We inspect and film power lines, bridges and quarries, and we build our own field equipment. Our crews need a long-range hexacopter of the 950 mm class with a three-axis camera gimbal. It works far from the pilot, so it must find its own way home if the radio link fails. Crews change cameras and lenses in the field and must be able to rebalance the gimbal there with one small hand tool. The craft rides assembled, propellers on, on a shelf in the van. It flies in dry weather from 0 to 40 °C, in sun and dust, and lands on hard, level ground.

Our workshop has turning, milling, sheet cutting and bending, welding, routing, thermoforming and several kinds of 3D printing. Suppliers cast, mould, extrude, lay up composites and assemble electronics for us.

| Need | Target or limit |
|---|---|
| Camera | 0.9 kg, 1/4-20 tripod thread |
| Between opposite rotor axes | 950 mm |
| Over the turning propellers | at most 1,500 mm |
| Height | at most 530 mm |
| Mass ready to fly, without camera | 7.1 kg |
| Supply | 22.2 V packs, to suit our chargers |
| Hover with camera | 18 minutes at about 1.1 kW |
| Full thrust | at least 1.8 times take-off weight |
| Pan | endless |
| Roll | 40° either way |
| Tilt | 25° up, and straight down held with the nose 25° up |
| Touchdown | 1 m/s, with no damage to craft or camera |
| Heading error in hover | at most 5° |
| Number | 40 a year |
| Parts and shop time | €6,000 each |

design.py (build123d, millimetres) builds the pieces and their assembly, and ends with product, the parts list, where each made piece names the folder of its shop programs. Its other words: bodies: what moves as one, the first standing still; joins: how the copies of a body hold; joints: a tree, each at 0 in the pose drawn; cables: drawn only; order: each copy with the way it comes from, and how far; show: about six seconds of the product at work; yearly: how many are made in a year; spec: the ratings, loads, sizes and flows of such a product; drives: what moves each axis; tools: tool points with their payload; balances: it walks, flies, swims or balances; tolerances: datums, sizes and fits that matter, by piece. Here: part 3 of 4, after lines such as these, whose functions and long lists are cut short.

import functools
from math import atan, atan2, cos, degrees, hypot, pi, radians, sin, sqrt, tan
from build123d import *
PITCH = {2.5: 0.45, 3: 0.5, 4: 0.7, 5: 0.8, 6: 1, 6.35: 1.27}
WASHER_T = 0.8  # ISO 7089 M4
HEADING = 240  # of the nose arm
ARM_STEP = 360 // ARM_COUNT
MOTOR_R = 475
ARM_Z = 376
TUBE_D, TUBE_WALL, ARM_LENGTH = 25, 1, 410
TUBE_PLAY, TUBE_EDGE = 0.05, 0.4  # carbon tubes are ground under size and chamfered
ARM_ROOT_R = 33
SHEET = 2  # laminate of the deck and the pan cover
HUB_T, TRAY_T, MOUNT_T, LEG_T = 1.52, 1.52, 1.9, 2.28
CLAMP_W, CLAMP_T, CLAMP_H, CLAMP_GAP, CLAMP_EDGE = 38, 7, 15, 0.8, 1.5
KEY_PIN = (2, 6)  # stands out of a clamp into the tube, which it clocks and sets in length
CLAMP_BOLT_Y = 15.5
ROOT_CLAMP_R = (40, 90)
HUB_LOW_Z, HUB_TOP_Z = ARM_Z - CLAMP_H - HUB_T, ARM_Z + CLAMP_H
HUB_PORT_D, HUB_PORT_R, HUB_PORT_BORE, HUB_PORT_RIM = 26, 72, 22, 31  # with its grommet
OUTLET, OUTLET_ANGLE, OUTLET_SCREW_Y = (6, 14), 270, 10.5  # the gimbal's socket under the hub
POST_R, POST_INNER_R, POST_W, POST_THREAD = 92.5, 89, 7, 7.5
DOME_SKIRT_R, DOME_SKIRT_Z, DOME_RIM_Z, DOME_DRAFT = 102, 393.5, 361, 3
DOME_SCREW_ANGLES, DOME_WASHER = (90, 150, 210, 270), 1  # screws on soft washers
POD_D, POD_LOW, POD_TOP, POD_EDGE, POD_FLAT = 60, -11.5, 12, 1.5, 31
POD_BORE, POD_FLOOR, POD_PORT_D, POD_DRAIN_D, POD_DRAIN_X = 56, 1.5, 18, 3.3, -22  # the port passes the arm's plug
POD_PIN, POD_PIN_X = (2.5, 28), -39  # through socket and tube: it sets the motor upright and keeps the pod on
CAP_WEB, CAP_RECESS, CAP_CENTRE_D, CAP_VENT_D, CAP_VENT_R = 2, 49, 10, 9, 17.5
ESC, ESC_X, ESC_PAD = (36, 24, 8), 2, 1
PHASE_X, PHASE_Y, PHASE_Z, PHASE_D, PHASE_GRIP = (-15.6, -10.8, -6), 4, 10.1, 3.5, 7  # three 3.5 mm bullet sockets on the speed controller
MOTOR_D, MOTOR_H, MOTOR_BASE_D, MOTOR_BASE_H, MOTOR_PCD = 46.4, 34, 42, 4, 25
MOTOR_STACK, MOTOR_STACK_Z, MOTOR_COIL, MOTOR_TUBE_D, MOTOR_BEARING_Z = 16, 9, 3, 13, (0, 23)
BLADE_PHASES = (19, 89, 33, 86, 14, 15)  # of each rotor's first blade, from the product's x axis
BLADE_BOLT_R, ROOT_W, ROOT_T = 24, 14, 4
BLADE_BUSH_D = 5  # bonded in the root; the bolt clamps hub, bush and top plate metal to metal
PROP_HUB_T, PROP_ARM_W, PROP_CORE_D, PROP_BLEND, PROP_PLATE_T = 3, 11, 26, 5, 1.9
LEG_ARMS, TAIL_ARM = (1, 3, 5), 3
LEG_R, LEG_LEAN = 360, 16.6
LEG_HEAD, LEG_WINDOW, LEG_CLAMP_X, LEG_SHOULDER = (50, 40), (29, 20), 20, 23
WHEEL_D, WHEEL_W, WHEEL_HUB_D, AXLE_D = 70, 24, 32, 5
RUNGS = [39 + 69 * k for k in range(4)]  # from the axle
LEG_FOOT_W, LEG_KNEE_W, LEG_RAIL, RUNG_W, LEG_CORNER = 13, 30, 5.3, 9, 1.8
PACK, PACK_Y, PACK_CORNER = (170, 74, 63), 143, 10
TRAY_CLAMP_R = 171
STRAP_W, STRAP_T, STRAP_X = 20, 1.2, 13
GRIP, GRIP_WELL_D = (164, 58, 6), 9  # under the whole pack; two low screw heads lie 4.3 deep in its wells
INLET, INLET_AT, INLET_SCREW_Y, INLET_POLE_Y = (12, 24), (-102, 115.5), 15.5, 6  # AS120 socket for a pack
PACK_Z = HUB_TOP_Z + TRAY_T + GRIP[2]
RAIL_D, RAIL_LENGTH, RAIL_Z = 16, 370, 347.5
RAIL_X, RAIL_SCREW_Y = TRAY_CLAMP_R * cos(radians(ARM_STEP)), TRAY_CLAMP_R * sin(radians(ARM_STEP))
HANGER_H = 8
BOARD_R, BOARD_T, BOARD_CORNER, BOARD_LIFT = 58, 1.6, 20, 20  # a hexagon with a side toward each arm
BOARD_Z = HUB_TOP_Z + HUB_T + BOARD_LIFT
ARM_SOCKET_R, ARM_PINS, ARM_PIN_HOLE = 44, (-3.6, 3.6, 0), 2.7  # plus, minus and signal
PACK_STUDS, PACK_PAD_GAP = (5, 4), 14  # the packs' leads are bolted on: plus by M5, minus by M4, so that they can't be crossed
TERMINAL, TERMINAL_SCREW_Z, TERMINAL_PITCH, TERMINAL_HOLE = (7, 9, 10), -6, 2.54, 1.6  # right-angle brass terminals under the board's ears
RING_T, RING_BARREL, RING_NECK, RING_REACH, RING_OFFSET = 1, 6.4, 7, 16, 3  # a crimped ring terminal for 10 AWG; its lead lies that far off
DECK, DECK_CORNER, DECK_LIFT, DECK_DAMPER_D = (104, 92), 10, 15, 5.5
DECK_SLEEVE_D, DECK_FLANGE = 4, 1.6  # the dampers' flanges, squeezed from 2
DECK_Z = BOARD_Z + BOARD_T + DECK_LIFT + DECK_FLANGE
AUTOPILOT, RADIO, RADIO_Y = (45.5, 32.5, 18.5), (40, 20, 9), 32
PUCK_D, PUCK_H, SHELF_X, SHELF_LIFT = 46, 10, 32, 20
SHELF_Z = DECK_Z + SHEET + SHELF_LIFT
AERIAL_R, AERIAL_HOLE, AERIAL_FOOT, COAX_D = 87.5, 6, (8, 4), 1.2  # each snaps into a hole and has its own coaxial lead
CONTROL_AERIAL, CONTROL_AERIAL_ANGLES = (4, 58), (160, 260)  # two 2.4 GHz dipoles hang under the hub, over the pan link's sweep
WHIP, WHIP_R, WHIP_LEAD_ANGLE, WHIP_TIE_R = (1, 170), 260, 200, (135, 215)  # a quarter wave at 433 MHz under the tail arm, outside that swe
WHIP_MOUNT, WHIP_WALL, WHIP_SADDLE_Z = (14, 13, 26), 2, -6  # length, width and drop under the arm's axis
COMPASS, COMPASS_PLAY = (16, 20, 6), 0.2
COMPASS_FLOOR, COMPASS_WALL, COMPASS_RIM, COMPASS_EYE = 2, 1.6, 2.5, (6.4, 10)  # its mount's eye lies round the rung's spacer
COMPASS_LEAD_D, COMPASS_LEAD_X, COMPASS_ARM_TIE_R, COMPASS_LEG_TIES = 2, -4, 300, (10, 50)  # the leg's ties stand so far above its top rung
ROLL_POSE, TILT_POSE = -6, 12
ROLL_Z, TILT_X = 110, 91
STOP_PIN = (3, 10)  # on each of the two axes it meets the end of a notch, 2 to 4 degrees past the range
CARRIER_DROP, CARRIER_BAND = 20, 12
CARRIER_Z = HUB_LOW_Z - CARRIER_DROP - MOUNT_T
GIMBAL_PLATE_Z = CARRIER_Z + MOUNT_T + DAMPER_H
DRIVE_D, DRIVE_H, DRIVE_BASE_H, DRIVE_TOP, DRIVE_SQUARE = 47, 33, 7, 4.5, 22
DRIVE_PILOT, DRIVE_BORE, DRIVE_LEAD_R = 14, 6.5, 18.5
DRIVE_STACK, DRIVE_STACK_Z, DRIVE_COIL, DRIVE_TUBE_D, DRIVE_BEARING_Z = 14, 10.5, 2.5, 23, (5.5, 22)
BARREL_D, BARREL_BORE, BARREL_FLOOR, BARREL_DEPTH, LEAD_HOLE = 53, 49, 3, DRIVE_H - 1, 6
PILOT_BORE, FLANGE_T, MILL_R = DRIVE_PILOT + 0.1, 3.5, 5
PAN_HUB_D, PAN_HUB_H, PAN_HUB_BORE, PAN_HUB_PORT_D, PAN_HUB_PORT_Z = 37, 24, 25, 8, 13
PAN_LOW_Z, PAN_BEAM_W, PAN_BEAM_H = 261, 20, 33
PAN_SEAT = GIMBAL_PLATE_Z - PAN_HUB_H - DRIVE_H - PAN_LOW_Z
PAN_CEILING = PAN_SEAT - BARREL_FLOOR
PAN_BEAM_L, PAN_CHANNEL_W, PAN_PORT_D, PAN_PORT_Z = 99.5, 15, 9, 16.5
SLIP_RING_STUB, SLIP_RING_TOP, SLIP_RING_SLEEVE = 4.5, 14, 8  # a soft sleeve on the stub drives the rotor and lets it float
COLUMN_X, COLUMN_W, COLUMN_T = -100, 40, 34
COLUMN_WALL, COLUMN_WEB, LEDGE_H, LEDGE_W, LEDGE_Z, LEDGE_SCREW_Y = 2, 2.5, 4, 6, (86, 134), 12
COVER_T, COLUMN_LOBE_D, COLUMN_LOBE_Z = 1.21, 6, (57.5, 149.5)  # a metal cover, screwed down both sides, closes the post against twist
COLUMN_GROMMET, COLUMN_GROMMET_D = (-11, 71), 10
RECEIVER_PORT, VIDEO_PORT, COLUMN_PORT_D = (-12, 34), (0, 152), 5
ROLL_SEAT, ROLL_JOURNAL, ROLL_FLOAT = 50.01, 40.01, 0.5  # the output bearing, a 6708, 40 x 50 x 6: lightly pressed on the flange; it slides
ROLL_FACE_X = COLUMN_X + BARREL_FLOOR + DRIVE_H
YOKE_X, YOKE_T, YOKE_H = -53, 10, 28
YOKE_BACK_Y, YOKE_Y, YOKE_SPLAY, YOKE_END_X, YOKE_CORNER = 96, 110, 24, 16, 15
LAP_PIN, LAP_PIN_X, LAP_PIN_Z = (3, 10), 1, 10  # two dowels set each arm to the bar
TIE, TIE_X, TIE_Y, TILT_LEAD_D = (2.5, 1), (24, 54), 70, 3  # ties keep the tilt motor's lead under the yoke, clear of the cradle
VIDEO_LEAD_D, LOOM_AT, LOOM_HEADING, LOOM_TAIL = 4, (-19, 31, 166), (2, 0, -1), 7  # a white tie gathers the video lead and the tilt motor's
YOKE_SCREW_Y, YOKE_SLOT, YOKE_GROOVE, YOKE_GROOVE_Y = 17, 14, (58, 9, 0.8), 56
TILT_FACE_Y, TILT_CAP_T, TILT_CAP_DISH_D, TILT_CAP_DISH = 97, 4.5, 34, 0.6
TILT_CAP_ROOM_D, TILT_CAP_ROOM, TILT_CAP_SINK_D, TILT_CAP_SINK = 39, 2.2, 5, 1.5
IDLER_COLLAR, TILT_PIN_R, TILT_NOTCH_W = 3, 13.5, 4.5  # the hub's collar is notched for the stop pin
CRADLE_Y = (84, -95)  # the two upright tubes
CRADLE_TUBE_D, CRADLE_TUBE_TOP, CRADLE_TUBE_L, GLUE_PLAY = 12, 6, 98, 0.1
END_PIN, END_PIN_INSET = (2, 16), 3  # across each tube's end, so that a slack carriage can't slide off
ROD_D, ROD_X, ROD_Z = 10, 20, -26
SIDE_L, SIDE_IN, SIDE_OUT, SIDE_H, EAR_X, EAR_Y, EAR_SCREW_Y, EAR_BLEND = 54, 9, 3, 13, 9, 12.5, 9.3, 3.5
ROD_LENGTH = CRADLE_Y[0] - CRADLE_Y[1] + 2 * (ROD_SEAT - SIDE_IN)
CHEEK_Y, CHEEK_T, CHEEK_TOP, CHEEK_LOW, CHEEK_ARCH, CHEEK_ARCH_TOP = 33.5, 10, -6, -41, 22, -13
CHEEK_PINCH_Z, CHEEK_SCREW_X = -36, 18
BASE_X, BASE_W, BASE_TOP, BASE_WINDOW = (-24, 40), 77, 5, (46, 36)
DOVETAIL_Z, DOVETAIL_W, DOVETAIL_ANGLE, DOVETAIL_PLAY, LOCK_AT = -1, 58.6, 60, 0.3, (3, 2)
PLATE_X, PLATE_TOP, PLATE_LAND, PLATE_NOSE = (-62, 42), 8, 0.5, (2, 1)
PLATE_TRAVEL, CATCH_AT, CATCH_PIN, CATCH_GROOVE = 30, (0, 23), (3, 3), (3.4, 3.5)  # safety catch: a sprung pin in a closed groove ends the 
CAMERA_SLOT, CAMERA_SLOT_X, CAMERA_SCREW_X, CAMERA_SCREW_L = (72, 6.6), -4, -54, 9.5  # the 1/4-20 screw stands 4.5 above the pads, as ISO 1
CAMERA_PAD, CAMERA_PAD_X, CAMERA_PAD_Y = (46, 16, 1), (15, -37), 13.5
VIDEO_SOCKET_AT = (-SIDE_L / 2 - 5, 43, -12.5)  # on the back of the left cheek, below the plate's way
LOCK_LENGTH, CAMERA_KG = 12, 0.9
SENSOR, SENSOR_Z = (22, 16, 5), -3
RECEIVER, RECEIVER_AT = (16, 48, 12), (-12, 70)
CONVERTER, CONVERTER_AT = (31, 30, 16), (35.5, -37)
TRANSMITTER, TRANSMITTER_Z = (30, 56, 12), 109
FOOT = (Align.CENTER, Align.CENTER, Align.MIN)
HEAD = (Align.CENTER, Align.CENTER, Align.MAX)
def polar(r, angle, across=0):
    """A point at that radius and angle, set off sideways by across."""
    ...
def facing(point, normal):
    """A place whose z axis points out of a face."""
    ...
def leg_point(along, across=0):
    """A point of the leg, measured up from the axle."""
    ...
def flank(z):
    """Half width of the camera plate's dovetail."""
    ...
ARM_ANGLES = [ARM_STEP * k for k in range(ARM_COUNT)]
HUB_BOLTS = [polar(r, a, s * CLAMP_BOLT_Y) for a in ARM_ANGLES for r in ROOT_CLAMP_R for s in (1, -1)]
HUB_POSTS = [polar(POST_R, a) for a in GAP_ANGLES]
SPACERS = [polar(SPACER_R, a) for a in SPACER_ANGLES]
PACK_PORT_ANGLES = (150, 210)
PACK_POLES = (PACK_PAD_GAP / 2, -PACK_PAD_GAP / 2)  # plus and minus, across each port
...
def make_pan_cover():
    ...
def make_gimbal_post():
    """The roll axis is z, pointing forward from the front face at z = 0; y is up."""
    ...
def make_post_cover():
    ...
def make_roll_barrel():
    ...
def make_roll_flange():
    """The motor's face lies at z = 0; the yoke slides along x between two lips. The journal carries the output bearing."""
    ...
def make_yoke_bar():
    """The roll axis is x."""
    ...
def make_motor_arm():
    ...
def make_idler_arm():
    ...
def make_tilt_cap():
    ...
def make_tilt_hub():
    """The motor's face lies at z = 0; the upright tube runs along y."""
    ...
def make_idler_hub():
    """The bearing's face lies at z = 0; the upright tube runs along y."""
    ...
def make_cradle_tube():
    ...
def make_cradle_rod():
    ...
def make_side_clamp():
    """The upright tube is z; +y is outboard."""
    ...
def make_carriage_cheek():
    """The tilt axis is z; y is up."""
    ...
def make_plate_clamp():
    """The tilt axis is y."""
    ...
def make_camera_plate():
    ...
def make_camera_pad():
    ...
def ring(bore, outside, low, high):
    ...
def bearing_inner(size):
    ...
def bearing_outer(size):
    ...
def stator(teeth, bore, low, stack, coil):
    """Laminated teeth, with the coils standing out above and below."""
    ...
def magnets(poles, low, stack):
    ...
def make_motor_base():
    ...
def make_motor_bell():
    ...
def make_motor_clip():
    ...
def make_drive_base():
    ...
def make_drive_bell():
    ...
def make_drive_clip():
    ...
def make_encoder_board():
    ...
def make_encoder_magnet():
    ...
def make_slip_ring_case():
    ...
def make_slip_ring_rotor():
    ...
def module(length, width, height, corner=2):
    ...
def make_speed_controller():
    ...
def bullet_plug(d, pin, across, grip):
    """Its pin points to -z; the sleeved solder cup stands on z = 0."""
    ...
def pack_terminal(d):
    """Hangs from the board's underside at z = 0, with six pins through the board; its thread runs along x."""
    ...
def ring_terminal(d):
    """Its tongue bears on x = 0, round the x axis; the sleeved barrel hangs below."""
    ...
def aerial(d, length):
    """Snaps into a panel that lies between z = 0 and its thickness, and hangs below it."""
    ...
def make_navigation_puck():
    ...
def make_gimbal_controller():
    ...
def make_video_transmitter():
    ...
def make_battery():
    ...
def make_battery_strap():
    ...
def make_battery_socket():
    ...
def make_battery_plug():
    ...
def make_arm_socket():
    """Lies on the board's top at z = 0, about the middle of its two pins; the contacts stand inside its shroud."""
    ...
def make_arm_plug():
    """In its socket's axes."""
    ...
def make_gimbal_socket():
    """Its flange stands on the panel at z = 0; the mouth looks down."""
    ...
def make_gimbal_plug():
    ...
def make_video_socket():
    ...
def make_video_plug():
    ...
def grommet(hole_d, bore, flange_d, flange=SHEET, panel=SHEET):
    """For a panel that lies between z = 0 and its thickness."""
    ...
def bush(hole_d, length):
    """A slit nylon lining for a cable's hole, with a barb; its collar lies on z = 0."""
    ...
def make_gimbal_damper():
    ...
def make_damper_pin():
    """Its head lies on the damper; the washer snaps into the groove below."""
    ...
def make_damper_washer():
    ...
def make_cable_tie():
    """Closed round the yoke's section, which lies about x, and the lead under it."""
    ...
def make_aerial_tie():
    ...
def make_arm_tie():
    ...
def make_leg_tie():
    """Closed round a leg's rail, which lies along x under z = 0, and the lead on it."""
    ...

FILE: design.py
def make_loom_tie():
    """Drawn tight round two leads that run side by side along z."""
    width, thick = TIE
    across, high = VIDEO_LEAD_D + TILT_LEAD_D, VIDEO_LEAD_D
    with BuildPart() as tie:
        with BuildSketch():
            SlotOverall(across + 2 * thick, high + 2 * thick)
            SlotOverall(across, high, mode=Mode.SUBTRACT)
        extrude(amount=width / 2, both=True)
        with Locations((-across / 2 - thick / 2, 0, 0)):
            Box(3.5, 4.5, 4.5, align=(Align.MAX, Align.CENTER, Align.CENTER))
            Box(3.5 + LOOM_TAIL, thick, width, align=(Align.MAX, Align.CENTER, Align.CENTER))
    return tie.part


def make_tyre():
    with BuildPart() as tyre:
        with BuildSketch(Plane.XZ) as section:
            with Locations((WHEEL_HUB_D / 2, 0)):
                Rectangle((WHEEL_D - WHEEL_HUB_D) / 2, WHEEL_W, align=(Align.MIN, Align.CENTER))
            fillet(section.vertices().group_by(Axis.X)[-1], 10)
            fillet(section.vertices().group_by(Axis.X)[0], 3)
            with Locations(*[(WHEEL_D / 2, z) for z in (-4.5, -1.5, 1.5, 4.5)]):
                Rectangle(2.4, 0.8, mode=Mode.SUBTRACT)  # tread
        revolve(axis=Axis.Z)
    return tyre.part


def make_wheel_hub():
    half = [(AXLE_D / 2 + 0.1, CLAMP_H - 0.4), (4.5, CLAMP_H - 0.4), (5, 6), (WHEEL_HUB_D / 2 - 2, 6), (WHEEL_HUB_D / 2 - 1.5, 9), (WHEEL_HUB_D / 2, 9)]
    with BuildPart() as hub:
        turned([*half, *[(r, -z) for r, z in half[::-1]]])
        with PolarLocations(9.5, 6):
            Cylinder(2.5, WHEEL_W, mode=Mode.SUBTRACT)
    return hub.part


# ================================================================ bought: fasteners
BUTTON_HEADS = {2.5: (4.7, 1.4, 1.5), 3: (5.7, 1.65, 2), 4: (7.6, 2.2, 2.5), 5: (9.5, 2.75, 3)}  # ISO 7380: across, high, key


def shank(d, length):
    return [(d / 2, 0), (d / 2, 0.12 * d - length), (0.38 * d, -length), (0, -length)]


@functools.cache
def button_screw(d, length):
    across, high, key = BUTTON_HEADS[d]
    with BuildPart() as screw:
        turned([(0, high), (0.24 * across, high), (0.455 * across, 0.4 * high), (across / 2, 0.15 * high), (across / 2, 0), *shank(d, length)])
        with BuildSketch(Plane.XY.offset(high)):
            RegularPolygon(key / 2, 6, major_radius=False)
        extrude(amount=-0.65 * high, mode=Mode.SUBTRACT)
    return screw.part


def make_lock_nut():
    """ISO 10511 M3."""
    with BuildPart() as nut:
        with BuildSketch():
            RegularPolygon(2.75, 6, major_radius=False)
        extrude(amount=2.4)
        with Locations((0, 0, 2.4)):
            Cone(2.6, 2.2, 1.6, align=FOOT)
        Cylinder(1.5, 4, align=FOOT, mode=Mode.SUBTRACT)
    return nut.part


def dowel(d, length):
    """ISO 2338."""
    r, edge = d / 2, d / 10
    with BuildPart() as pin:
        turned([(0, 0), (r - edge, 0), (r, edge), (r, length - edge), (r - edge, length), (0, length)])
    return pin.part


def spring_pin(d, length):
    """ISO 8752, about its middle."""
    r, wall, end = d / 2, d / 5, length / 2
    with BuildPart() as pin:
        turned([(r - wall, -end), (r - wall / 2, -end), (r, wall - end), (r, end - wall), (r - wall / 2, end), (r - wall, end)])
        Box(r, d / 10, length, align=(Align.MIN, Align.CENTER, Align.CENTER), mode=Mode.SUBTRACT)
    return pin.part


def make_catch_body():
    """Its collar bears on z = 0."""
    with BuildPart() as body:
        with BuildSketch():
            RegularPolygon(4, 6, major_radius=False)
        extrude(amount=-6)
        Cylinder(3, DOVETAIL_Z - CHEEK_TOP - 0.5, align=FOOT)
        Cylinder((CATCH_PIN[0] + 0.05) / 2, 12, mode=Mode.SUBTRACT)
    return body.part


def make_catch_pin():
    r, tip = CATCH_PIN[0] / 2, DOVETAIL_Z - CHEEK_TOP + CATCH_PIN[1]
    with BuildPart() as pin:
        turned([(0, tip), (r - 0.3, tip), (r, tip - 0.3), (r, -6), (3, -6), (3, -11), (4.5, -12), (4.5, -15), (0, -15)])
    return pin.part


def make_standoff():
    with BuildPart() as standoff:
        with BuildSketch():
            RegularPolygon(2.75, 6, major_radius=False)
        extrude(amount=DECK_LIFT)
        Cylinder(1.5, 6, align=HEAD)
        with Locations((0, 0, DECK_LIFT)):
            hole(3, 6)
    return standoff.part


def make_wing_screw():
    collar = 18
    with BuildPart() as screw:
        turned([(0, collar + 7), (3, collar + 7), (3, 0), *shank(3, 16)])
        with BuildSketch(Plane.XZ):
            with Locations((-6, collar + 5), (6, collar + 5)):
                Circle(4.2)
            with Locations((0, collar + 4)):
                Rectangle(12, 5)
        extrude(amount=1.5, both=True)
    return screw.part


def thumb_screw(d, length, across, high):
    with BuildPart() as screw:
        turned([(0, high), (across / 2 - 0.4, high), (across / 2, high - 0.4), (across / 2, 0), *shank(d, length)])
        with PolarLocations(across / 2, 16):
            Box(0.8, 0.8, 2 * high, rotation=(0, 0, 45), mode=Mode.SUBTRACT)
    return screw.part


# ================================================================ where the copies lie
UP, DOWN, AHEAD, ASTERN, LEFT, RIGHT = (0, 0, 1), (0, 0, -1), (1, 0, 0), (-1, 0, 0), (0, 1, 0), (0, -1, 0)
FLIP, FORWARD, LEFTWARD, RIGHTWARD = Rot(180, 0, 0), Plane.YZ.location, Rot(-90, 0, 0), Rot(90, 0, 0)


def on(places, *inner):
    """Each inner place on each of the outer ones."""
    return [place * spot for place in places for spot in inner]


def standing(points, z):
    return [Pos(x, y, z) for x, y in points]


def hanging(points, z):
    return [Pos(x, y, z) * FLIP for x, y in points]


CRAFT = Rot(0, 0, HEADING)
ARMS = [CRAFT * Rot(0, 0, a) * Pos(0, 0, ARM_Z) for a in ARM_ANGLES]
PODS = on(ARMS, Pos(MOTOR_R, 0, 0))
MOTORS = on(PODS, Pos(0, 0, POD_TOP))
ROTORS = [motor * Rot(0, 0, phase - HEADING - a) for motor, phase, a in zip(MOTORS, BLADE_PHASES, ARM_ANGLES)]
PROPS = on(ROTORS, Pos(0, 0, MOTOR_H))
BLADES = [Rot(0, 0, a) * Pos(0, 0, PROP_HUB_T) for a in BLADE_ANGLES]
PROP_TOP = PROP_HUB_T + ROOT_T + PROP_PLATE_T
ESC_Z = POD_LOW + POD_FLOOR + ESC_PAD
PHASE_PLUGS = [facing((ESC_X + x, PHASE_Y, ESC_Z + PHASE_Z), RIGHT) for x in PHASE_X]

LOWER, UPPER = (CRAFT * Pos(0, 0, z) for z in (HUB_LOW_Z, HUB_TOP_Z))
HUB_PLATES = [LOWER, UPPER * Pos(0, 0, HUB_T) * FLIP]
PORTS = [polar(HUB_PORT_R, a) for a in (*PACK_PORT_ANGLES, OUTLET_ANGLE)]
GIMBAL_SOCKET = LOWER * Rot(0, 0, OUTLET_ANGLE) * Pos(HUB_PORT_R, 0, HUB_T)
DOME = CRAFT * Pos(0, 0, DOME_RIM_Z)
DOME_SCREWS = [DOME * Rot(0, 0, a) * DOME_SCREW for a in DOME_SCREW_ANGLES]
BOARD_PLACE, DECK_PLACE, SHELF = (CRAFT * Pos(0, 0, z) for z in (BOARD_Z, DECK_Z, SHELF_Z))
ARM_SOCKETS = [BOARD_PLACE * Rot(0, 0, a) * Pos(ARM_SOCKET_R, 0, BOARD_T) for a in ARM_ANGLES]
PLUS_TERMINALS, MINUS_TERMINALS = ([BOARD_PLACE * Rot(0, 0, a) * Pos(TERMINAL_R, y, 0) for a in PACK_PORT_ANGLES] for y in PACK_POLES)
BOLTED = Pos(TERMINAL[0] / 2, 0, TERMINAL_SCREW_Z)
LEAD_CLAMPS = [LOWER * Rot(0, 0, a) * Pos(HUB_PORT_R, 0, 0) for a in PACK_PORT_ANGLES]
CONTROL_AERIALS = on([LOWER], *standing(AERIAL_PORTS[:2], 0))
AERIAL_MOUNT = ARMS[TAIL_ARM] * Pos(WHIP_R, 0, 0)
WHIP_FOOT = AERIAL_MOUNT * Pos(0, 0, -WHIP_MOUNT[2])

LEGS = [ARMS[k] * Pos(LEG_R, 0, 0) * Rot(0, 0, 180 if k == TAIL_ARM else 0) * RIGHTWARD for k in LEG_ARMS]
AXLES = on(LEGS, Pos(*leg_point(0)))
LEG_FACE = CLAMP_H + LEG_T
COMPASS_LEG = LEG_ARMS.index(TAIL_ARM)
COMPASS_MOUNT = LEGS[COMPASS_LEG] * Pos(0, 0, -CLAMP_H)
COMPASS_PLACE = COMPASS_MOUNT * Pos(*COMPASS_AT, COMPASS_FLOOR)
KNEE, SHOULDER = Vector(leg_point(RUNGS[-1], -LEG_KNEE_W / 2)), Vector(-LEG_SHOULDER, -LEG_HEAD[1] / 2)  # the ends of the rear rail's upper edge
LEG_TIES = on([COMPASS_MOUNT * Plane(KNEE, SHOULDER - KNEE, UP).location], *[Pos(x, -LEG_RAIL / 2, 0) for x in COMPASS_LEG_TIES])

TRAY_ARMS = (1, 5, 2, 4)  # the front pair carries the rail
TRAY_CLAMPS = [ARMS[k] * Pos(TRAY_CLAMP_R, 0, 0) for k in TRAY_ARMS]
CLAMP_BOLTS = [(0, CLAMP_BOLT_Y), (0, -CLAMP_BOLT_Y)]
TRAYS = [CRAFT * Pos(0, PACK_Y, HUB_TOP_Z), CRAFT * Pos(0, -PACK_Y, HUB_TOP_Z + TRAY_T) * FLIP]
PACKS = [CRAFT * Pos(0, s * PACK_Y, PACK_Z) for s in (1, -1)]
GRIP_PADS = [PACKS[0] * Pos(0, 0, -GRIP[2]), PACKS[1] * FLIP]
PACK_SOCKETS = [CRAFT * Pos(INLET_AT[0], s * INLET_AT[1], HUB_TOP_Z + TRAY_T) for s in (1, -1)]
RAIL = CRAFT * Pos(RAIL_X, 0, RAIL_Z) * Rot(0, 0, 90)

ROOT_CLAMPS = on(ARMS, *[Pos(r, 0, 0) for r in ROOT_CLAMP_R])
LEG_CLAMPS = [leg * Pos(x if k == TAIL_ARM else -x, 0, 0) for leg, k in zip(LEGS, LEG_ARMS) for x in (LEG_CLAMP_X, -LEG_CLAMP_X)]  # inner, outer
PLAIN_HALVES = on(ROOT_CLAMPS, FLIP) + LEG_CLAMPS + on(TRAY_CLAMPS, FLIP)
KEYED_PAIRS = ROOT_CLAMPS + on(LEG_CLAMPS, FLIP)  # the inner of each pair has a key pin
TAPPED_HALVES = KEYED_PAIRS + TRAY_CLAMPS

CARRIER, GIMBAL_PLATE, PAN = (CRAFT * Pos(0, 0, z) for z in (CARRIER_Z, GIMBAL_PLATE_Z, PAN_LOW_Z))
PAN_HUB, SLIP_RING = GIMBAL_PLATE * Pos(0, 0, -PAN_HUB_H), PAN * Pos(0, 0, PAN_CEILING)
SLIDE_WASHERS = [PAN * screw * Pos(0, 0, (PAN_BEAM_W - PAN_CHANNEL_W) / 2) for screw in SLIDE_SCREWS]
POST = CRAFT * Pos(COLUMN_X, 0, ROLL_Z) * FORWARD
CONTROLLER = POST * Pos(0, sum(LEDGE_Z) / 2, -COLUMN_WEB - LEDGE_H) * Rot(0, 180, 0)
POST_GROMMET = POST * facing((COLUMN_W / 2 - COLUMN_WALL, *COLUMN_GROMMET[::-1]), (1, 0, 0))
ROLL = CRAFT * Pos(0, 0, ROLL_Z) * Rot(ROLL_POSE, 0, 0)
ROLL_FLANGE = ROLL * Pos(ROLL_FACE_X, 0, 0) * FORWARD
ROLL_BEARING = Pos(0, 0, ROLL_FLOAT)
YOKE_SCREWS = [Pos(s * YOKE_SCREW_Y, 0, YOKE_X + YOKE_T - ROLL_FACE_X) for s in (1, -1)]
MOTOR_ARM, IDLER_ARM = ROLL * Pos(TILT_X, YOKE_Y, 0) * LEFTWARD, ROLL * Pos(TILT_X, -YOKE_Y, 0) * RIGHTWARD
TIES = on([ROLL], Pos(YOKE_X + YOKE_T / 2, TIE_Y, 0) * Rot(0, 0, 90), *[Pos(x, YOKE_Y + YOKE_T / 2, 0) for x in TIE_X])
LOOM = CRAFT * Plane(LOOM_AT, LEFT, LOOM_HEADING).location
TILT_CAP = MOTOR_ARM * Pos(0, 0, TILT_SEAT + BARREL_FLOOR)
TILT = ROLL * Pos(TILT_X, 0, 0) * Rot(0, TILT_POSE, 0)
TILT_HUB, IDLER_HUB = TILT * Pos(0, TILT_FACE_Y, 0) * RIGHTWARD, TILT * Pos(0, -YOKE_Y, 0) * LEFTWARD
# pan, roll and tilt motor, each with its leads toward its own x
DRIVES = [PAN * Pos(0, 0, PAN_SEAT) * Rot(0, 0, 180), POST * Pos(0, 0, BARREL_FLOOR) * Rot(0, 0, 90), MOTOR_ARM * Pos(0, 0, TILT_SEAT) * FLIP * Rot(0, 0, -90)]
DRIVE_ROTORS = [DRIVES[0], ROLL_FLANGE * Pos(0, 0, -DRIVE_H), TILT_HUB * Pos(0, 0, -DRIVE_H)]
CRADLE_TUBES = [TILT * Pos(0, y, CRADLE_TUBE_TOP - CRADLE_TUBE_L / 2) * Rot(0, 90, 0) for y in CRADLE_Y]
SIDE_CLAMPS = [TILT * Pos(0, CRADLE_Y[0], ROD_Z), TILT * Pos(0, CRADLE_Y[1], ROD_Z) * FLIP]
CHEEKS = [TILT * Pos(0, s * CHEEK_Y, 0) * RIGHTWARD for s in (1, -1)]
WING_SCREWS = on(SIDE_CLAMPS, facing((EAR_X, EAR_SCREW_Y, 0), (1, 0, 0))) + on(CHEEKS, facing((SIDE_L / 2, CHEEK_PINCH_Z, 0), (1, 0, 0)))
CAMERA_PLATE, CATCH = TILT * Pos(0, PLATE_SHIFT, 0), TILT * Pos(*CATCH_AT, CHEEK_TOP)
LOCK_TIP = flank(LOCK_AT[1] - 0.38 * 3) + PLATE_SHIFT
VIDEO_SOCKET = TILT * Pos(*VIDEO_SOCKET_AT) * LEFTWARD
SENSOR_PLACE = TILT * Pos(0, -BASE_W / 2, SENSOR_Z) * RIGHTWARD
CONVERTER_PLACE = POST * Pos(COLUMN_W / 2, *CONVERTER_AT) * Rot(0, 90, 0)
TRANSMITTER_PLACE = POST * Pos(0, TRANSMITTER_Z, -COLUMN_T - COVER_T) * Rot(0, 180, 0)

if __name__ == "__main__":
    hub_plate, clamp, hub_post, arm, pod, cap = make_hub_plate(), make_tube_clamp(), make_hub_post(), make_arm(), make_motor_pod(), make_pod_cap()
    blade_ccw, blade_cw, propeller_hub, top_plate = make_blade_ccw(), make_blade_cw(), make_propeller_hub(), make_hub_top_plate()
    leg_plate, axle, tyre, wheel_hub = make_leg_plate(), make_wheel_axle(), make_tyre(), make_wheel_hub()
    tray, grip_pad, pack, strap, pack_socket, pack_plug = make_battery_tray(), make_grip_pad(), make_battery(), make_battery_strap(), make_battery_socket(), make_battery_plug()
    cradle_tube, cradle_rod, side_clamp, cheek, camera_pad = make_cradle_tube(), make_cradle_rod(), make_side_clamp(), make_carriage_cheek(), make_camera_pad()
    motor_base, motor_bell, motor_clip = make_motor_base(), make_motor_bell(), make_motor_clip()
    motor_stator, motor_magnets = stator(12, MOTOR_TUBE_D, MOTOR_STACK_Z, MOTOR_STACK, MOTOR_COIL), magnets(14, MOTOR_STACK_Z, MOTOR_STACK)
    motor_outer, motor_inner, drive_outer, drive_inner = bearing_outer(684), bearing_inner(684), bearing_outer(6800), bearing_inner(6800)
    drive_base, drive_bell, encoder_board, encoder_magnet = make_drive_base(), make_drive_bell(), make_encoder_board(), make_encoder_magnet()
    drive_stator, drive_magnets = stator(24, DRIVE_TUBE_D, DRIVE_STACK_Z, DRIVE_STACK, DRIVE_COIL), magnets(22, DRIVE_STACK_Z, DRIVE_STACK)
    speed_controller, thermal_pad, arm_socket, arm_plug, radio = make_speed_controller(), module(*ESC[:2], ESC_PAD), make_arm_socket(), make_arm_plug(), module(*RADIO)
    phase_bush, deck_damper, gimbal_damper = bush(CAP_VENT_D, CAP_WEB), grommet(DECK_DAMPER_D, DECK_SLEEVE_D, 8, DECK_FLANGE), make_gimbal_damper()
    hub_grommet, damper_pin, damper_washer, cable_tie = grommet(HUB_PORT_D, HUB_PORT_BORE, HUB_PORT_RIM, panel=HUB_T), make_damper_pin(), make_damper_washer(), make_cable_tie()
    tapped_clamp, blade_bush, drive_clip = make_tapped_clamp(), ring(3.1, BLADE_BUSH_D, 0, ROOT_T), make_drive_clip()
    phase_plug = bullet_plug(PHASE_D, PHASE_GRIP - 0.5, PHASE_D + 0.5, PHASE_GRIP)
    plus_terminal, minus_terminal = (pack_terminal(d) for d in PACK_STUDS)
    plus_ring, minus_ring = (ring_terminal(d) for d in PACK_STUDS)
    plus_screw, minus_screw = (button_screw(d, TERMINAL[0] + RING_T) for d in PACK_STUDS)
    lead_clamp, lead_bar, control_aerial, aerial_bush, aerial_tie = make_lead_clamp(), make_lead_bar(), aerial(*CONTROL_AERIAL), bush(AERIAL_HOLE, HUB_T), make_aerial_tie()
    leg_tie = make_leg_tie()
    key_pin, stop_pin, lap_pin, pod_pin, end_pin = dowel(*KEY_PIN), dowel(*STOP_PIN), dowel(*LAP_PIN), spring_pin(*POD_PIN), spring_pin(*END_PIN)
    leg_spacer, carrier_spacer, board_spacer, shelf_spacer = (ring(3, 6, 0, length) for length in (2 * CLAMP_H, CARRIER_DROP, BOARD_LIFT, SHELF_LIFT))
    nut, wing_screw, standoff = make_lock_nut(), make_wing_screw(), make_standoff()
    washer, dome_washer = ring(4.3, 9, 0, WASHER_T), ring(3.2, 7, 0, DOME_WASHER)
    deck_sleeve = ring(3.1, DECK_SLEEVE_D, -DECK_FLANGE, SHEET + DECK_FLANGE)
    m25x5, m25x6, m25x12 = (button_screw(2.5, length) for length in (5, 6, 12))
    m4x10, m4x20 = button_screw(4, 10), button_screw(4, 20)
    m3x6, m3x8, m3x10, m3x14, m3x16, m3x20, m3x25, m3x30 = (button_screw(3, length) for length in (6, 8, 10, 14, 16, 20, 25, 30))

    assembly = Compound(children=[
        *[place * hub_plate for place in HUB_PLATES],  # Hub plate
        *[place * hub_post for place in [arm * Rot(0, 0, ARM_STEP / 2) * Pos(POST_R, 0, 0) for arm in ARMS]],  # Hub post
        *[place * m3x8 for place in on([LOWER], *hanging(HUB_POSTS, 0)) + on([UPPER], *standing(HUB_POSTS, HUB_T))],  # Post screw, thread lock
        *[place * hub_grommet for place in on([UPPER], *standing(PORTS, 0))],  # Hub grommet
        *[place * lead_clamp for place in LEAD_CLAMPS],  # Lead clamp
        *[place * m3x8 for place in on(LEAD_CLAMPS, *standing(LEAD_CLAMP_SCREWS, HUB_T))],  # Lead clamp screw
        *[place * lead_bar for place in LEAD_CLAMPS],  # Lead bar
        *[place * m3x14 for place in on(LEAD_CLAMPS, LEAD_BAR_SCREW)],  # Lead bar screw
        *[place * clamp for place in PLAIN_HALVES],  # Tube clamp
        *[place * tapped_clamp for place in TAPPED_HALVES],  # Tapped clamp
        *[place * key_pin for place in on(KEYED_PAIRS[::2], Pos(0, 0, CLAMP_H - KEY_PIN[1]))],  # Key pin
        *[place * m3x6 for place in on([UPPER], *standing(HUB_BOLTS, HUB_T))],  # Hub clamp screw, thread lock
        *[place * m3x25 for place in on([LOWER], *hanging(HUB_BOLTS, 0))],  # Hub bolt, thread lock
        GIMBAL_SOCKET * make_gimbal_socket(),  # Gimbal socket-1
        GIMBAL_SOCKET * make_gimbal_plug(),  # Gimbal plug-1
        DOME * make_dome(),  # Dome-1
        *[place * dome_washer for place in DOME_SCREWS],  # Dome washer
        *[place * Pos(0, 0, DOME_WASHER) * m3x8 for place in DOME_SCREWS],  # Dome screw

        *[place * arm for place in on(ARMS, Pos(ARM_ROOT_R + ARM_LENGTH / 2, 0, 0))],  # Arm
        *[place * pod for place in PODS],  # Motor pod
        *[place * m25x12 for place in on(PODS, *PINCH_SCREWS)],  # Pinch screw, thread lock
        *[place * pod_pin for place in on(PODS, Pos(POD_PIN_X, 0, 0) * LEFTWARD)],  # Pod pin
        *[place * thermal_pad for place in on(PODS, Pos(ESC_X, 0, ESC_Z - ESC_PAD))],  # Thermal pad
        *[place * speed_controller for place in on(PODS, Pos(ESC_X, 0, ESC_Z))],  # Speed controller
        *[place * phase_plug for place in on(PODS, *PHASE_PLUGS)],  # Phase plug
        *[place * cap for place in PODS],  # Pod cap
        *[place * phase_bush for place in on(MOTORS, *hanging(CAP_VENTS[1:2], -CAP_WEB))],  # Phase bush
        *[place * m25x6 for place in on(PODS, *CAP_SCREWS)],  # Cap screw, thread lock
        *[place * m3x6 for place in on(MOTORS, *hanging(MOTOR_HOLES, -CAP_WEB))],  # Motor screw, thread lock
        *[place * motor_base for place in MOTORS],  # Motor base
        *[place * motor_stator for place in MOTORS],  # Motor stator
        *[place * motor_outer for place in on(MOTORS, *[Pos(0, 0, z) for z in MOTOR_BEARING_Z])],  # Motor bearing outer ring
        *[place * motor_inner for place in on(ROTORS, *[Pos(0, 0, z) for z in MOTOR_BEARING_Z])],  # Motor bearing inner ring
        *[place * motor_bell for place in ROTORS],  # Motor bell
        *[place * motor_magnets for place in ROTORS],  # Motor magnets
        *[place * motor_clip for place in ROTORS],  # Motor clip

        *[place * propeller_hub for place in PROPS],  # Propeller hub
        *[place * blade_ccw for place in on(PROPS[::2], *BLADES)],  # Blade CCW
        *[place * blade_cw for place in on(PROPS[1::2], *BLADES)],  # Blade CW
        *[place * blade_bush for place in on(PROPS, *standing(BLADE_BOLTS, PROP_HUB_T))],  # Blade bush
        *[place * top_plate for place in on(PROPS, Pos(0, 0, PROP_HUB_T + ROOT_T))],  # Hub top plate
        *[place * m3x14 for place in on(PROPS, *hanging(BLADE_BOLTS, 0))],  # Blade bolt
        *[place * nut for place in on(PROPS, *standing(BLADE_BOLTS, PROP_TOP))],  # Blade nut
        *[place * m3x14 for place in on(PROPS, *standing(PROP_SCREWS, PROP_TOP))],  # Propeller screw, thread lock

        *[place * leg_plate for place in on(LEGS, Pos(0, 0, CLAMP_H), Pos(0, 0, -LEG_FACE))],  # Leg plate
        *[place * leg_spacer for place in on(LEGS, *standing(LEG_SCREWS[1:], -CLAMP_H))],  # Leg spacer
        *[place * m3x8 for place in on(LEGS, *standing(LEG_SCREWS, LEG_FACE), *hanging(LEG_SCREWS, -LEG_FACE))],  # Leg screw, thread lock
        *[place * m3x25 for place in on(LEGS, *standing(LEG_BOLTS, LEG_FACE))],  # Leg bolt, thread lock
        *[place * m3x8 for place in on(LEGS, *hanging(LEG_BOLTS, -LEG_FACE))],  # Leg clamp screw, thread lock
        *[place * axle for place in AXLES],  # Wheel axle
        *[place * wheel_hub for place in AXLES],  # Wheel hub
        *[place * tyre for place in AXLES],  # Tyre

        *[place * tray for place in TRAYS],  # Battery tray
        *[place * m3x6 for place in on(TRAY_CLAMPS, *standing(CLAMP_BOLTS, CLAMP_H + TRAY_T))],  # Tray screw, thread lock
        *[place * m3x30 for place in on(TRAY_CLAMPS[:2], *hanging(CLAMP_BOLTS, -CLAMP_H - HANGER_H))],  # Hanger bolt, thread lock
        *[place * m3x20 for place in on(TRAY_CLAMPS[2:], *hanging(CLAMP_BOLTS, -CLAMP_H))],  # Tray bolt, thread lock
        TRAY_CLAMPS[0] * Pos(0, 0, -CLAMP_H) * make_rail_hanger_left(),  # Rail hanger left-1
        TRAY_CLAMPS[1] * Pos(0, 0, -CLAMP_H) * make_rail_hanger_right(),  # Rail hanger right-1
        RAIL * make_cross_rail(),  # Cross rail-1
        *[RAIL * Pos(s * RAIL_SCREW_Y, 0, 0) * FORWARD * make_rail_plug() for s in (1, -1)],  # Rail plug
        *[place * m3x20 for place in on([RAIL], *hanging([(RAIL_SCREW_Y, 0), (-RAIL_SCREW_Y, 0)], -RAIL_D / 2))],  # Rail screw, thread lock
        *[place * grip_pad for place in GRIP_PADS],  # Grip pad
        *[place * pack for place in PACKS],  # Battery

        *[place * strap for place in on(PACKS, Pos(STRAP_X, 0, 0), Pos(-STRAP_X, 0, 0))],  # Battery strap
        *[place * pack_socket for place in PACK_SOCKETS],  # Battery socket
        *[place * m25x5 for place in on(PACK_SOCKETS, *hanging([(0, INLET_SCREW_Y), (0, -INLET_SCREW_Y)], -TRAY_T)) + on([LOWER], *hanging(OUTLET_SCREWS, 0))],  # Socket screw
        *[place * pack_plug for place in PACK_SOCKETS],  # Battery plug

        *[place * board_spacer for place in on([UPPER], *standing(SPACERS, HUB_T))],  # Board spacer
        *[place * m3x6 for place in on([UPPER], *hanging(SPACERS, 0))],  # Board spacer screw, thread lock
        BOARD_PLACE * make_distribution_board(),  # Distribution board-1
        *[place * arm_socket for place in ARM_SOCKETS],  # Arm socket
        *[place * arm_plug for place in ARM_SOCKETS],  # Arm plug
        *[place * plus_terminal for place in PLUS_TERMINALS],  # Plus terminal
        *[place * minus_terminal for place in MINUS_TERMINALS],  # Minus terminal
        *[place * plus_ring for place in on(PLUS_TERMINALS, BOLTED)],  # Plus ring terminal
        *[place * minus_ring for place in on(MINUS_TERMINALS, BOLTED)],  # Minus ring terminal
        *[place * plus_screw for place in on(PLUS_TERMINALS, BOLTED * facing((RING_T, 0, 0), AHEAD))],  # Plus terminal screw, thread lock
        *[place * minus_screw for place in on(MINUS_TERMINALS, BOLTED * facing((RING_T, 0, 0), AHEAD))],  # Minus terminal screw, thread lock
        *[place * standoff for place in on([BOARD_PLACE], *standing(SPACERS, BOARD_T))],  # Deck standoff
        *[place * deck_damper for place in on([DECK_PLACE], *standing(SPACERS, 0))],  # Deck damper
        *[place * deck_sleeve for place in on([DECK_PLACE], *standing(SPACERS, 0))],  # Deck sleeve
        DECK_PLACE * make_avionics_deck(),  # Avionics deck-1
        *[place * m3x10 for place in on([DECK_PLACE], *standing(SPACERS, SHEET + DECK_FLANGE))],  # Deck screw, thread lock
        DECK_PLACE * Pos(0, 0, SHEET) * module(*AUTOPILOT),  # Flight controller-1
        DECK_PLACE * Pos(0, RADIO_Y, SHEET) * radio,  # Control receiver-1
        DECK_PLACE * Pos(0, -RADIO_Y, SHEET) * radio,  # Telemetry radio-1
        *[place * shelf_spacer for place in on([DECK_PLACE], *standing(SHELF_SCREWS, SHEET))],  # Shelf spacer
        *[place * m3x8 for place in on([DECK_PLACE], *hanging(SHELF_SCREWS, 0)) + on([SHELF], *standing(SHELF_SCREWS, SHEET))],  # Shelf screw, thread lock
        SHELF * make_antenna_shelf(),  # Antenna shelf-1
        SHELF * Pos(0, 0, SHEET) * make_navigation_puck(),  # Navigation puck-1
        *[place * control_aerial for place in CONTROL_AERIALS],  # Control aerial
        *[place * aerial_bush for place in on([UPPER], *standing(AERIAL_PORTS, HUB_T)) + on([LOWER], *standing(AERIAL_PORTS[2:], HUB_T))],  # Aerial bush
        AERIAL_MOUNT * make_aerial_mount(),  # Aerial mount-1
        WHIP_FOOT * aerial(*WHIP),  # Telemetry aerial-1
        *[place * aerial_tie for place in on([ARMS[TAIL_ARM]], *[Pos(r, 0, 0) for r in WHIP_TIE_R])],  # Aerial tie
        COMPASS_MOUNT * make_compass_mount(),  # Compass mount-1
        COMPASS_PLACE * module(*COMPASS),  # Compass-1
        ARMS[TAIL_ARM] * Pos(COMPASS_ARM_TIE_R, 0, 0) * make_arm_tie(),  # Arm tie-1
        *[place * leg_tie for place in LEG_TIES],  # Leg tie

        *[place * carrier_spacer for place in on([CARRIER], *standing(SPACERS, MOUNT_T))],  # Carrier spacer
        *[place * m3x8 for place in on([LOWER], *standing(SPACERS, HUB_T)) + on([CARRIER], *hanging(SPACERS, 0))],  # Carrier screw, thread lock
        CARRIER * make_damper_carrier(),  # Damper carrier-1
        *[place * gimbal_damper for place in on([CARRIER], *standing(DAMPERS, 0))],  # Gimbal damper
        *[place * damper_pin for place in on([CARRIER], *standing(DAMPERS, 0))],  # Damper pin
        *[place * damper_washer for place in on([CARRIER], *standing(DAMPERS, 0))],  # Damper washer
        GIMBAL_PLATE * make_gimbal_plate(),  # Gimbal plate-1
        PAN_HUB * make_pan_hub(),  # Pan hub-1
        PAN_HUB * PAN_HUB_PORT * bush(PAN_HUB_PORT_D, 6.8),  # Pan hub bush-1
        *[place * m3x30 for place in on([GIMBAL_PLATE], *standing(DRIVE_HOLES, MOUNT_T))],  # Pan hub screw, thread lock
        *[place * drive_base for place in DRIVES],  # Gimbal motor base
        *[place * drive_stator for place in DRIVES],  # Gimbal motor stator
        *[place * encoder_board for place in DRIVES],  # Encoder board
        *[place * drive_outer for place in on(DRIVES, *[Pos(0, 0, z) for z in DRIVE_BEARING_Z])],  # Gimbal bearing outer ring
        *[place * drive_inner for place in on(DRIVE_ROTORS, *[Pos(0, 0, z) for z in DRIVE_BEARING_Z])],  # Gimbal bearing inner ring
        *[place * drive_bell for place in DRIVE_ROTORS],  # Gimbal motor bell
        *[place * drive_magnets for place in DRIVE_ROTORS],  # Gimbal motor magnets
        *[place * encoder_magnet for place in DRIVE_ROTORS],  # Encoder magnet
        *[place * drive_clip for place in DRIVE_ROTORS],  # Gimbal motor clip

        PAN * make_pan_arm(),  # Pan arm-1
        *[place * m3x8 for place in on([PAN], *hanging(DRIVE_HOLES, PAN_CEILING))],  # Pan motor screw, thread lock
        SLIP_RING * make_slip_ring_case(),  # Slip ring case-1
        SLIP_RING * make_slip_ring_rotor(),  # Slip ring rotor-1
        SLIP_RING * ring(SLIP_RING_STUB, DRIVE_BORE, SLIP_RING_TOP - SLIP_RING_SLEEVE, SLIP_RING_TOP),  # Slip ring sleeve-1
        *[place * m25x5 for place in on([SLIP_RING], *hanging(SLIP_RING_SCREWS, -2))],  # Slip ring screw
        PAN * Pos(0, 0, -SHEET) * make_pan_cover(),  # Pan cover-1
        *[place * m25x6 for place in on([PAN], *hanging(PAN_COVER_SCREWS, -SHEET))],  # Pan cover screw, thread lock
        PAN * make_pan_slide(),  # Pan slide-1
        *[place * washer for place in SLIDE_WASHERS],  # Slide washer
        *[place * Pos(0, 0, WASHER_T) * m4x10 for place in SLIDE_WASHERS],  # Slide screw
        POST * make_gimbal_post(),  # Gimbal post-1
        *[place * m4x10 for place in on([POST], *hanging(COLUMN_TOP_SCREWS, -COLUMN_WEB))],  # Gimbal post screw, thread lock
        POST * Pos(*COLUMN_TOP_PORT, -COLUMN_WEB) * FLIP * Rot(0, 0, -90) * bush(PAN_PORT_D, COLUMN_WEB),  # Pan bush-1
        POST * make_roll_barrel(),  # Roll barrel-1
        *[place * m3x10 for place in on([POST], *hanging(DRIVE_HOLES, -COLUMN_WEB))],  # Roll motor screw, thread lock
        CONTROLLER * make_gimbal_controller(),  # Gimbal controller-1
        *[place * m25x6 for place in on([POST], *hanging(CONTROLLER_SCREWS, -COLUMN_WEB - LEDGE_H - BOARD_T))],  # Controller screw, thread lock
        POST * Pos(*RECEIVER_PORT, -COLUMN_WEB) * FLIP * bush(COLUMN_PORT_D, COLUMN_WEB),  # Receiver bush-1
        POST_GROMMET * grommet(COLUMN_GROMMET_D, 5, 13),  # Post grommet-1
        POST * Pos(0, 0, -COLUMN_T - COVER_T) * make_post_cover(),  # Post cover-1
        POST * Pos(*VIDEO_PORT, -COLUMN_T - COVER_T) * FLIP * bush(LEAD_HOLE, COVER_T),  # Video bush-1
        *[place * m25x6 for place in on([POST], *hanging(COLUMN_COVER_SCREWS, -COLUMN_T - COVER_T))],  # Post cover screw, thread lock
        POST * Pos(*RECEIVER_AT) * module(*RECEIVER),  # Camera receiver-1
        TRANSMITTER_PLACE * make_video_transmitter(),  # Video transmitter-1
        CONVERTER_PLACE * module(*CONVERTER),  # Video converter-1
        ROLL_FLANGE * ROLL_BEARING * bearing_outer(6708),  # Roll bearing outer ring-1

        ROLL_FLANGE * ROLL_BEARING * bearing_inner(6708),  # Roll bearing inner ring-1
        ROLL_FLANGE * make_roll_flange(),  # Roll flange-1
        ROLL_FLANGE * ROLL_PIN * Pos(0, 0, -ROLL_PIN_DEPTH) * stop_pin,  # Roll stop pin-1
        *[place * m3x8 for place in on([ROLL_FLANGE], *standing(DRIVE_HOLES, FLANGE_T))],  # Roll flange screw, thread lock
        ROLL * make_yoke_bar(),  # Yoke bar-1
        *[place * washer for place in on([ROLL_FLANGE], *YOKE_SCREWS)],  # Yoke washer
        *[place * m4x20 for place in on([ROLL_FLANGE * Pos(0, 0, WASHER_T)], *YOKE_SCREWS)],  # Yoke screw
        MOTOR_ARM * make_motor_arm(),  # Motor arm-1
        MOTOR_ARM * facing(TILT_LEAD, LEFT) * bush(LEAD_HOLE, 2.3),  # Tilt bush-1
        IDLER_ARM * make_idler_arm(),  # Idler arm-1
        IDLER_ARM * Pos(-TILT_PIN_R, 0, TILT_PIN_DEPTH - STOP_PIN[1]) * stop_pin,  # Tilt stop pin-1
        *[place * lap_pin for place in on([MOTOR_ARM, IDLER_ARM], *standing(LAP_PINS, 0))],  # Lap dowel
        *[place * cable_tie for place in TIES],  # Cable tie
        LOOM * make_loom_tie(),  # Loom tie-1
        *[place * m3x10 for place in on([MOTOR_ARM, IDLER_ARM], *standing(LAP_SCREWS, YOKE_T))],  # Lap screw, thread lock
        *[place * m3x8 for place in on([TILT_CAP], *standing(DRIVE_HOLES, 0))],  # Tilt motor screw, thread lock
        TILT_CAP * make_tilt_cap(),  # Tilt cap-1
        *[place * m25x6 for place in on([TILT_CAP], *standing(TILT_CAP_SCREWS, TILT_CAP_T - TILT_CAP_SINK))],  # Tilt cap screw, thread lock
        IDLER_ARM * bearing_outer(688),  # Idler bearing outer ring-1

        IDLER_ARM * bearing_inner(688),  # Idler bearing inner ring-1
        IDLER_HUB * make_idler_hub(),  # Idler hub-1
        TILT_HUB * make_tilt_hub(),  # Tilt hub-1
        *[place * m3x8 for place in on([TILT_HUB], *standing(DRIVE_HOLES, FLANGE_T))],  # Tilt hub screw, thread lock
        *[place * cradle_tube for place in CRADLE_TUBES],  # Cradle tube
        *[place * end_pin for place in on(CRADLE_TUBES, Pos(CRADLE_TUBE_L / 2 - END_PIN_INSET, 0, 0))],  # Cradle pin
        *[place * side_clamp for place in SIDE_CLAMPS],  # Side clamp
        *[place * cradle_rod for place in [TILT * Pos(x, sum(CRADLE_Y) / 2, ROD_Z) * Rot(0, 0, 90) for x in (ROD_X, -ROD_X)]],  # Cradle rod
        *[place * cheek for place in CHEEKS],  # Carriage cheek
        *[place * wing_screw for place in WING_SCREWS],  # Wing screw
        TILT * make_plate_clamp(),  # Plate clamp-1
        *[place * m3x16 for place in on([TILT], *standing(BASE_SCREWS, BASE_TOP))],  # Plate clamp screw, thread lock
        CAMERA_PLATE * make_camera_plate(),  # Camera plate-1
        *[place * camera_pad for place in on([CAMERA_PLATE], *[Pos(x, s * CAMERA_PAD_Y, PLATE_TOP) for x in CAMERA_PAD_X for s in (1, -1)])],  # Camera pad
        CATCH * make_catch_body(),  # Catch body-1
        CATCH * make_catch_pin(),  # Catch pin-1
        TILT * Pos(LOCK_AT[0], LOCK_TIP + LOCK_LENGTH, LOCK_AT[1]) * LEFTWARD * thumb_screw(3, LOCK_LENGTH, 12, 7),  # Lock screw-1
        CAMERA_PLATE * Pos(CAMERA_SCREW_X, 0, DOVETAIL_Z) * FLIP * thumb_screw(6.35, CAMERA_SCREW_L, 12, 4),  # Camera screw-1
        SENSOR_PLACE * module(*SENSOR),  # Inertial sensor-1
        VIDEO_SOCKET * make_video_socket(),  # Video socket-1
        VIDEO_SOCKET * make_video_plug(),  # Video plug-1
    ])


# ================================================================ the product
def full(name):
    return f"{name}, thread lock" if name in LOCKED else name


def c(name, first, last=None):
    """The names of copies first to last."""
    return [f"{full(name)}-{n}" for n in range(first, (last or first) + 1)]


def share(name, k, each):
    """The copies that fall to unit k, counted from 0."""
    return c(name, k * each + 1, (k + 1) * each)


def ones(*names):
    return [f"{name}-1" for name in names]


def point(place, local=(0, 0, 0)):
    return [round(v, 3) for v in (place * Pos(*local)).position]


def way(place, local=UP):
    return [round(v, 5) for v in ((place * Pos(*local)).position - place.position).normalized()]


def made(name, material, finish):
    return {name: {"folder": name.lower().replace(" ", "_"), "material": material, "finish": finish}}


def bought(what, material, finish, grams, threads=None, **more):
    return {"bought": what, "material": material, "finish": finish, "grams": grams, **({"threads": threads} if threads else {}), **more}


def thread(d, points, low, high, male=False):
    return [{"male": male, "d": d, "pitch": PITCH[d], "from": [x, y, low], "to": [x, y, high]} for x, y in points]


def spacer(length, finish):
    return bought(f"aluminium round spacer M3 x {length}, threaded, outside 6", "aluminium", finish, round(0.06 * length, 2), thread(3, [(0, 0)], 0, length))


def carbon_tube(d, length):
    what = f"roll-wrapped carbon tube {d} x {d - 2 * TUBE_WALL} x {length}, ground, cut and drilled to order"
    return bought(what, "carbon fibre", CARBON, round(0.00155 * pi * ((d - TUBE_PLAY) ** 2 - (d - 2 * TUBE_WALL) ** 2) / 4 * length, 1))


def put(copies, place=CRAFT, side=UP, travel=60):
    """A step: the copies come in from that side of the place."""
    return {"put": [copies] if isinstance(copies, str) else copies, "from": way(place, side), "travel": travel}


def group(name, first, *steps):
    return {"group": name, "steps": [{"put": [first] if isinstance(first, str) else first}, *steps]}


def via(body, place, local, heading):
    return [body, point(place, local), way(place, heading)]


def cable(d, colour, *through):
    return {"d": d, "finish": f"{colour} plastic", "through": list(through)}


ALLOY, HARD_ALLOY = "aluminium 6061-T6", "aluminium 7075-T6"
LAMINATE = "phenolic laminate"  # for covers and shelves, which carry no load
ANODISED, CARBON, BLACK, BRIGHT = "black anodised", "#1f2022 plastic", "black plastic", "plain aluminium"
ROTOR_MOTOR = "brushless outrunner motor 4116, 380 rpm/V, 22.2 V 35 A"
GIMBAL_MOTOR = "brushless gimbal motor 4114, hollow shaft, magnetic encoder, 22.2 V 1.5 A"
CATCH_UNIT = "indexing plunger M6, pin 3, with spring and pull knob"
SLIP_RING_UNIT, WHEEL_UNIT = "capsule slip ring 12.4, 8 ways, 2 A each", "model aircraft wheel 70 x 24, bore 5.2"
ROLL_BEARING_UNIT = "thin-section ball bearing 6708 ZZ, 40 x 50 x 6, light grease"
POLES = ("Plus", "Minus")
SCREWS = {
    "M2.5x5": ["Slip ring screw", "Socket screw"],
    "M2.5x6": ["Cap screw", "Pan cover screw", "Controller screw", "Post cover screw", "Tilt cap screw"],
    "M2.5x12": ["Pinch screw"],
    "M3x6": ["Hub clamp screw", "Motor screw", "Board spacer screw", "Tray screw"],
    "M3x8": ["Post screw", "Dome screw", "Leg screw", "Leg clamp screw", "Shelf screw", "Carrier screw", "Pan motor screw", "Roll flange screw", "Tilt motor screw", "Tilt hub screw", "Lead clamp screw"],
    "M3x10": ["Deck screw", "Roll motor screw", "Lap screw"],
    "M3x14": ["Blade bolt", "Propeller screw", "Lead bar screw"],
    "M3x16": ["Plate clamp screw"],
    "M3x20": ["Rail screw", "Tray bolt"],
    "M3x25": ["Hub bolt", "Leg bolt"],
    "M3x30": ["Pan hub screw", "Hanger bolt"],
    "M4x8": ["Minus terminal screw"],
    "M4x10": ["Gimbal post screw", "Slide screw"],
    "M4x20": ["Yoke screw"],
    "M5x8": ["Plus terminal screw"],
}
# Blade bolts have lock nuts. Screws that clamp plastics or a setting are bought with a nylon patch in place of thread lock
LOCKED = {name for names in SCREWS.values() for name in names} - {"Blade bolt", "Dome screw", "Slip ring screw", "Socket screw", "Slide screw", "Yoke screw", "Lead clamp screw", "Lead bar screw"}
BRIGHT_SCREWS = ("Leg screw", "Blade bolt", "Propeller screw", "Yoke screw", "Lap screw", "Plate clamp screw", "Plus terminal screw", "Minus terminal screw")
MILLED_AND_TURNED = ["Tube clamp", "Tapped clamp", "Hub post", "Motor pod", "Pod cap", "Rail hanger left", "Rail hanger right", "Pan hub", "Pan arm", "Pan slide", "Gimbal post", "Roll barrel", "Roll flange",
                     "Yoke bar", "Motor arm", "Idler arm", "Tilt cap", "Tilt hub", "Idler hub", "Side clamp", "Carriage cheek", "Plate clamp", "Camera plate"]
PLATES = ["Hub plate", "Leg plate", "Battery tray", "Damper carrier", "Gimbal plate", "Post cover"]
COVERS = ["Avionics deck", "Antenna shelf", "Pan cover"]

PIECES = {
    **{name: made(name, ALLOY, ANODISED)[name] for name in MILLED_AND_TURNED},
    **{name: made(name, HARD_ALLOY, ANODISED)[name] for name in PLATES},
    **{name: made(name, LAMINATE, CARBON)[name] for name in COVERS},
    **made("Dome", "ASA", "#17171a paint"),
    **made("Propeller hub", HARD_ALLOY, BRIGHT),
    **made("Hub top plate", "aluminium 5052-H32", BRIGHT),
    **made("Rail plug", ALLOY, BRIGHT),
    **made("Wheel axle", "stainless steel 303", "stainless steel"),
    **made("Grip pad", "foam", "black rubber"),
    **made("Lead clamp", "acetal (POM)", BLACK),
    **made("Lead bar", "acetal (POM)", BLACK),
    **made("Aerial mount", "PA12", BLACK),
    **made("Compass mount", "PA12", BLACK),
    **made("Camera pad", "rubber", "black rubber"),
    **made("Distribution board", "FR4", "green"),

    "Arm": carbon_tube(TUBE_D, ARM_LENGTH),
    "Cross rail": carbon_tube(RAIL_D, RAIL_LENGTH),
    "Cradle tube": carbon_tube(CRADLE_TUBE_D, CRADLE_TUBE_L),
    "Cradle rod": carbon_tube(ROD_D, ROD_LENGTH),
    **{f"Blade {hand}": bought(f"carbon propeller blade 15 inch {hand}, with winglet and keyed root, from a matched and balanced set", "carbon fibre", "#3c3f38 plastic", 11) for hand in ("CCW", "CW")},
    "Blade bush": bought("steel spacer sleeve 3.1 x 5 x 4", "stainless steel 303", "stainless steel", 0.38),
    "Motor base": bought(ROTOR_MOTOR, "aluminium", ANODISED, 19, thread(3, MOTOR_HOLES, 0, MOTOR_BASE_H)),
    "Motor stator": bought(ROTOR_MOTOR, "steel", "copper", 96),
    "Motor bell": bought(ROTOR_MOTOR, "steel", ANODISED, 42, thread(3, PROP_SCREWS, MOTOR_H, MOTOR_H - 6)),
    "Motor magnets": bought(ROTOR_MOTOR, "steel", "nickel", 20),
    "Motor bearing outer ring": bought(ROTOR_MOTOR, "steel", "steel", 0.7),
    "Motor bearing inner ring": bought(ROTOR_MOTOR, "steel", "steel", 0.4),
    "Motor clip": bought(ROTOR_MOTOR, "steel", "blackened steel", 0.1),
    "Gimbal motor base": bought(GIMBAL_MOTOR, "aluminium", ANODISED, 24, thread(3, DRIVE_HOLES, 0, DRIVE_BASE_H)),
    "Gimbal motor stator": bought(GIMBAL_MOTOR, "steel", "copper", 54),
    "Gimbal motor bell": bought(GIMBAL_MOTOR, "aluminium", ANODISED, 34, thread(3, DRIVE_HOLES, DRIVE_H, DRIVE_H - DRIVE_TOP)),
    "Gimbal motor magnets": bought(GIMBAL_MOTOR, "steel", "nickel", 16),
    "Gimbal bearing outer ring": bought(GIMBAL_MOTOR, "steel", "steel", 3.4),
    "Gimbal bearing inner ring": bought(GIMBAL_MOTOR, "steel", "steel", 1.6),
    "Encoder board": bought(GIMBAL_MOTOR, "FR4", "green", 1),
    "Encoder magnet": bought(GIMBAL_MOTOR, "steel", "nickel", 1),
    "Gimbal motor clip": bought(GIMBAL_MOTOR, "steel", "blackened steel", 0.35),
    "Idler bearing outer ring": {"bought": "BEARING 688"},
    "Idler bearing inner ring": {"bought": "BEARING 688"},
    "Roll bearing outer ring": bought(ROLL_BEARING_UNIT, "steel", "steel", 13),
    "Roll bearing inner ring": bought(ROLL_BEARING_UNIT, "steel", "steel", 10),
    "Slip ring case": bought(SLIP_RING_UNIT, "ABS", BLACK, 7),
    "Slip ring rotor": bought(SLIP_RING_UNIT, "ABS", BLACK, 2),
    "Slip ring sleeve": bought("silicone tube 4.5 x 6.5, 8 long", "silicone", "grey rubber", 0.16, flexible=True),
    "Catch body": bought(CATCH_UNIT, "stainless steel 303", "blackened steel", 2.5, thread(6, [(0, 0)], 0, DOVETAIL_Z - CHEEK_TOP - 0.5, male=True)),
    "Catch pin": bought(CATCH_UNIT, "stainless steel 303", "blackened steel", 1.5),
    "Wheel hub": bought(WHEEL_UNIT, "PA6", "grey plastic", 9),
    "Tyre": bought(WHEEL_UNIT, "rubber", "#2b2b2b rubber", 27),

    "Battery": bought("lithium polymer pack 6S 22.2 V 10 Ah 25C, with protection board and thermistor", "plastic", "#3c303c plastic", 1250),
    "Battery strap": bought("hook-and-loop battery strap 20 x 400, with buckle", "fabric", "black fabric", 6, flexible=True),
    "Battery socket": bought("AS120 panel socket 120 A, with brass nuts", "PA6", BLACK, 15, thread(2.5, [(0, INLET_SCREW_Y), (0, -INLET_SCREW_Y)], 0, 4)),
    "Battery plug": bought("AS120 anti-spark plug 120 A", "PA6", BLACK, 11),
    **{f"{pole} terminal": bought(f"right-angle board terminal M{d}, six pins, tinned brass, 130 A", "brass", "nickel", grams,
                                  [{"male": False, "d": d, "pitch": PITCH[d], "from": [TERMINAL[0] / 2, 0, TERMINAL_SCREW_Z], "to": [-TERMINAL[0] / 2, 0, TERMINAL_SCREW_Z]}])
       for pole, d, grams in zip(POLES, PACK_STUDS, (4.4, 4.8))},
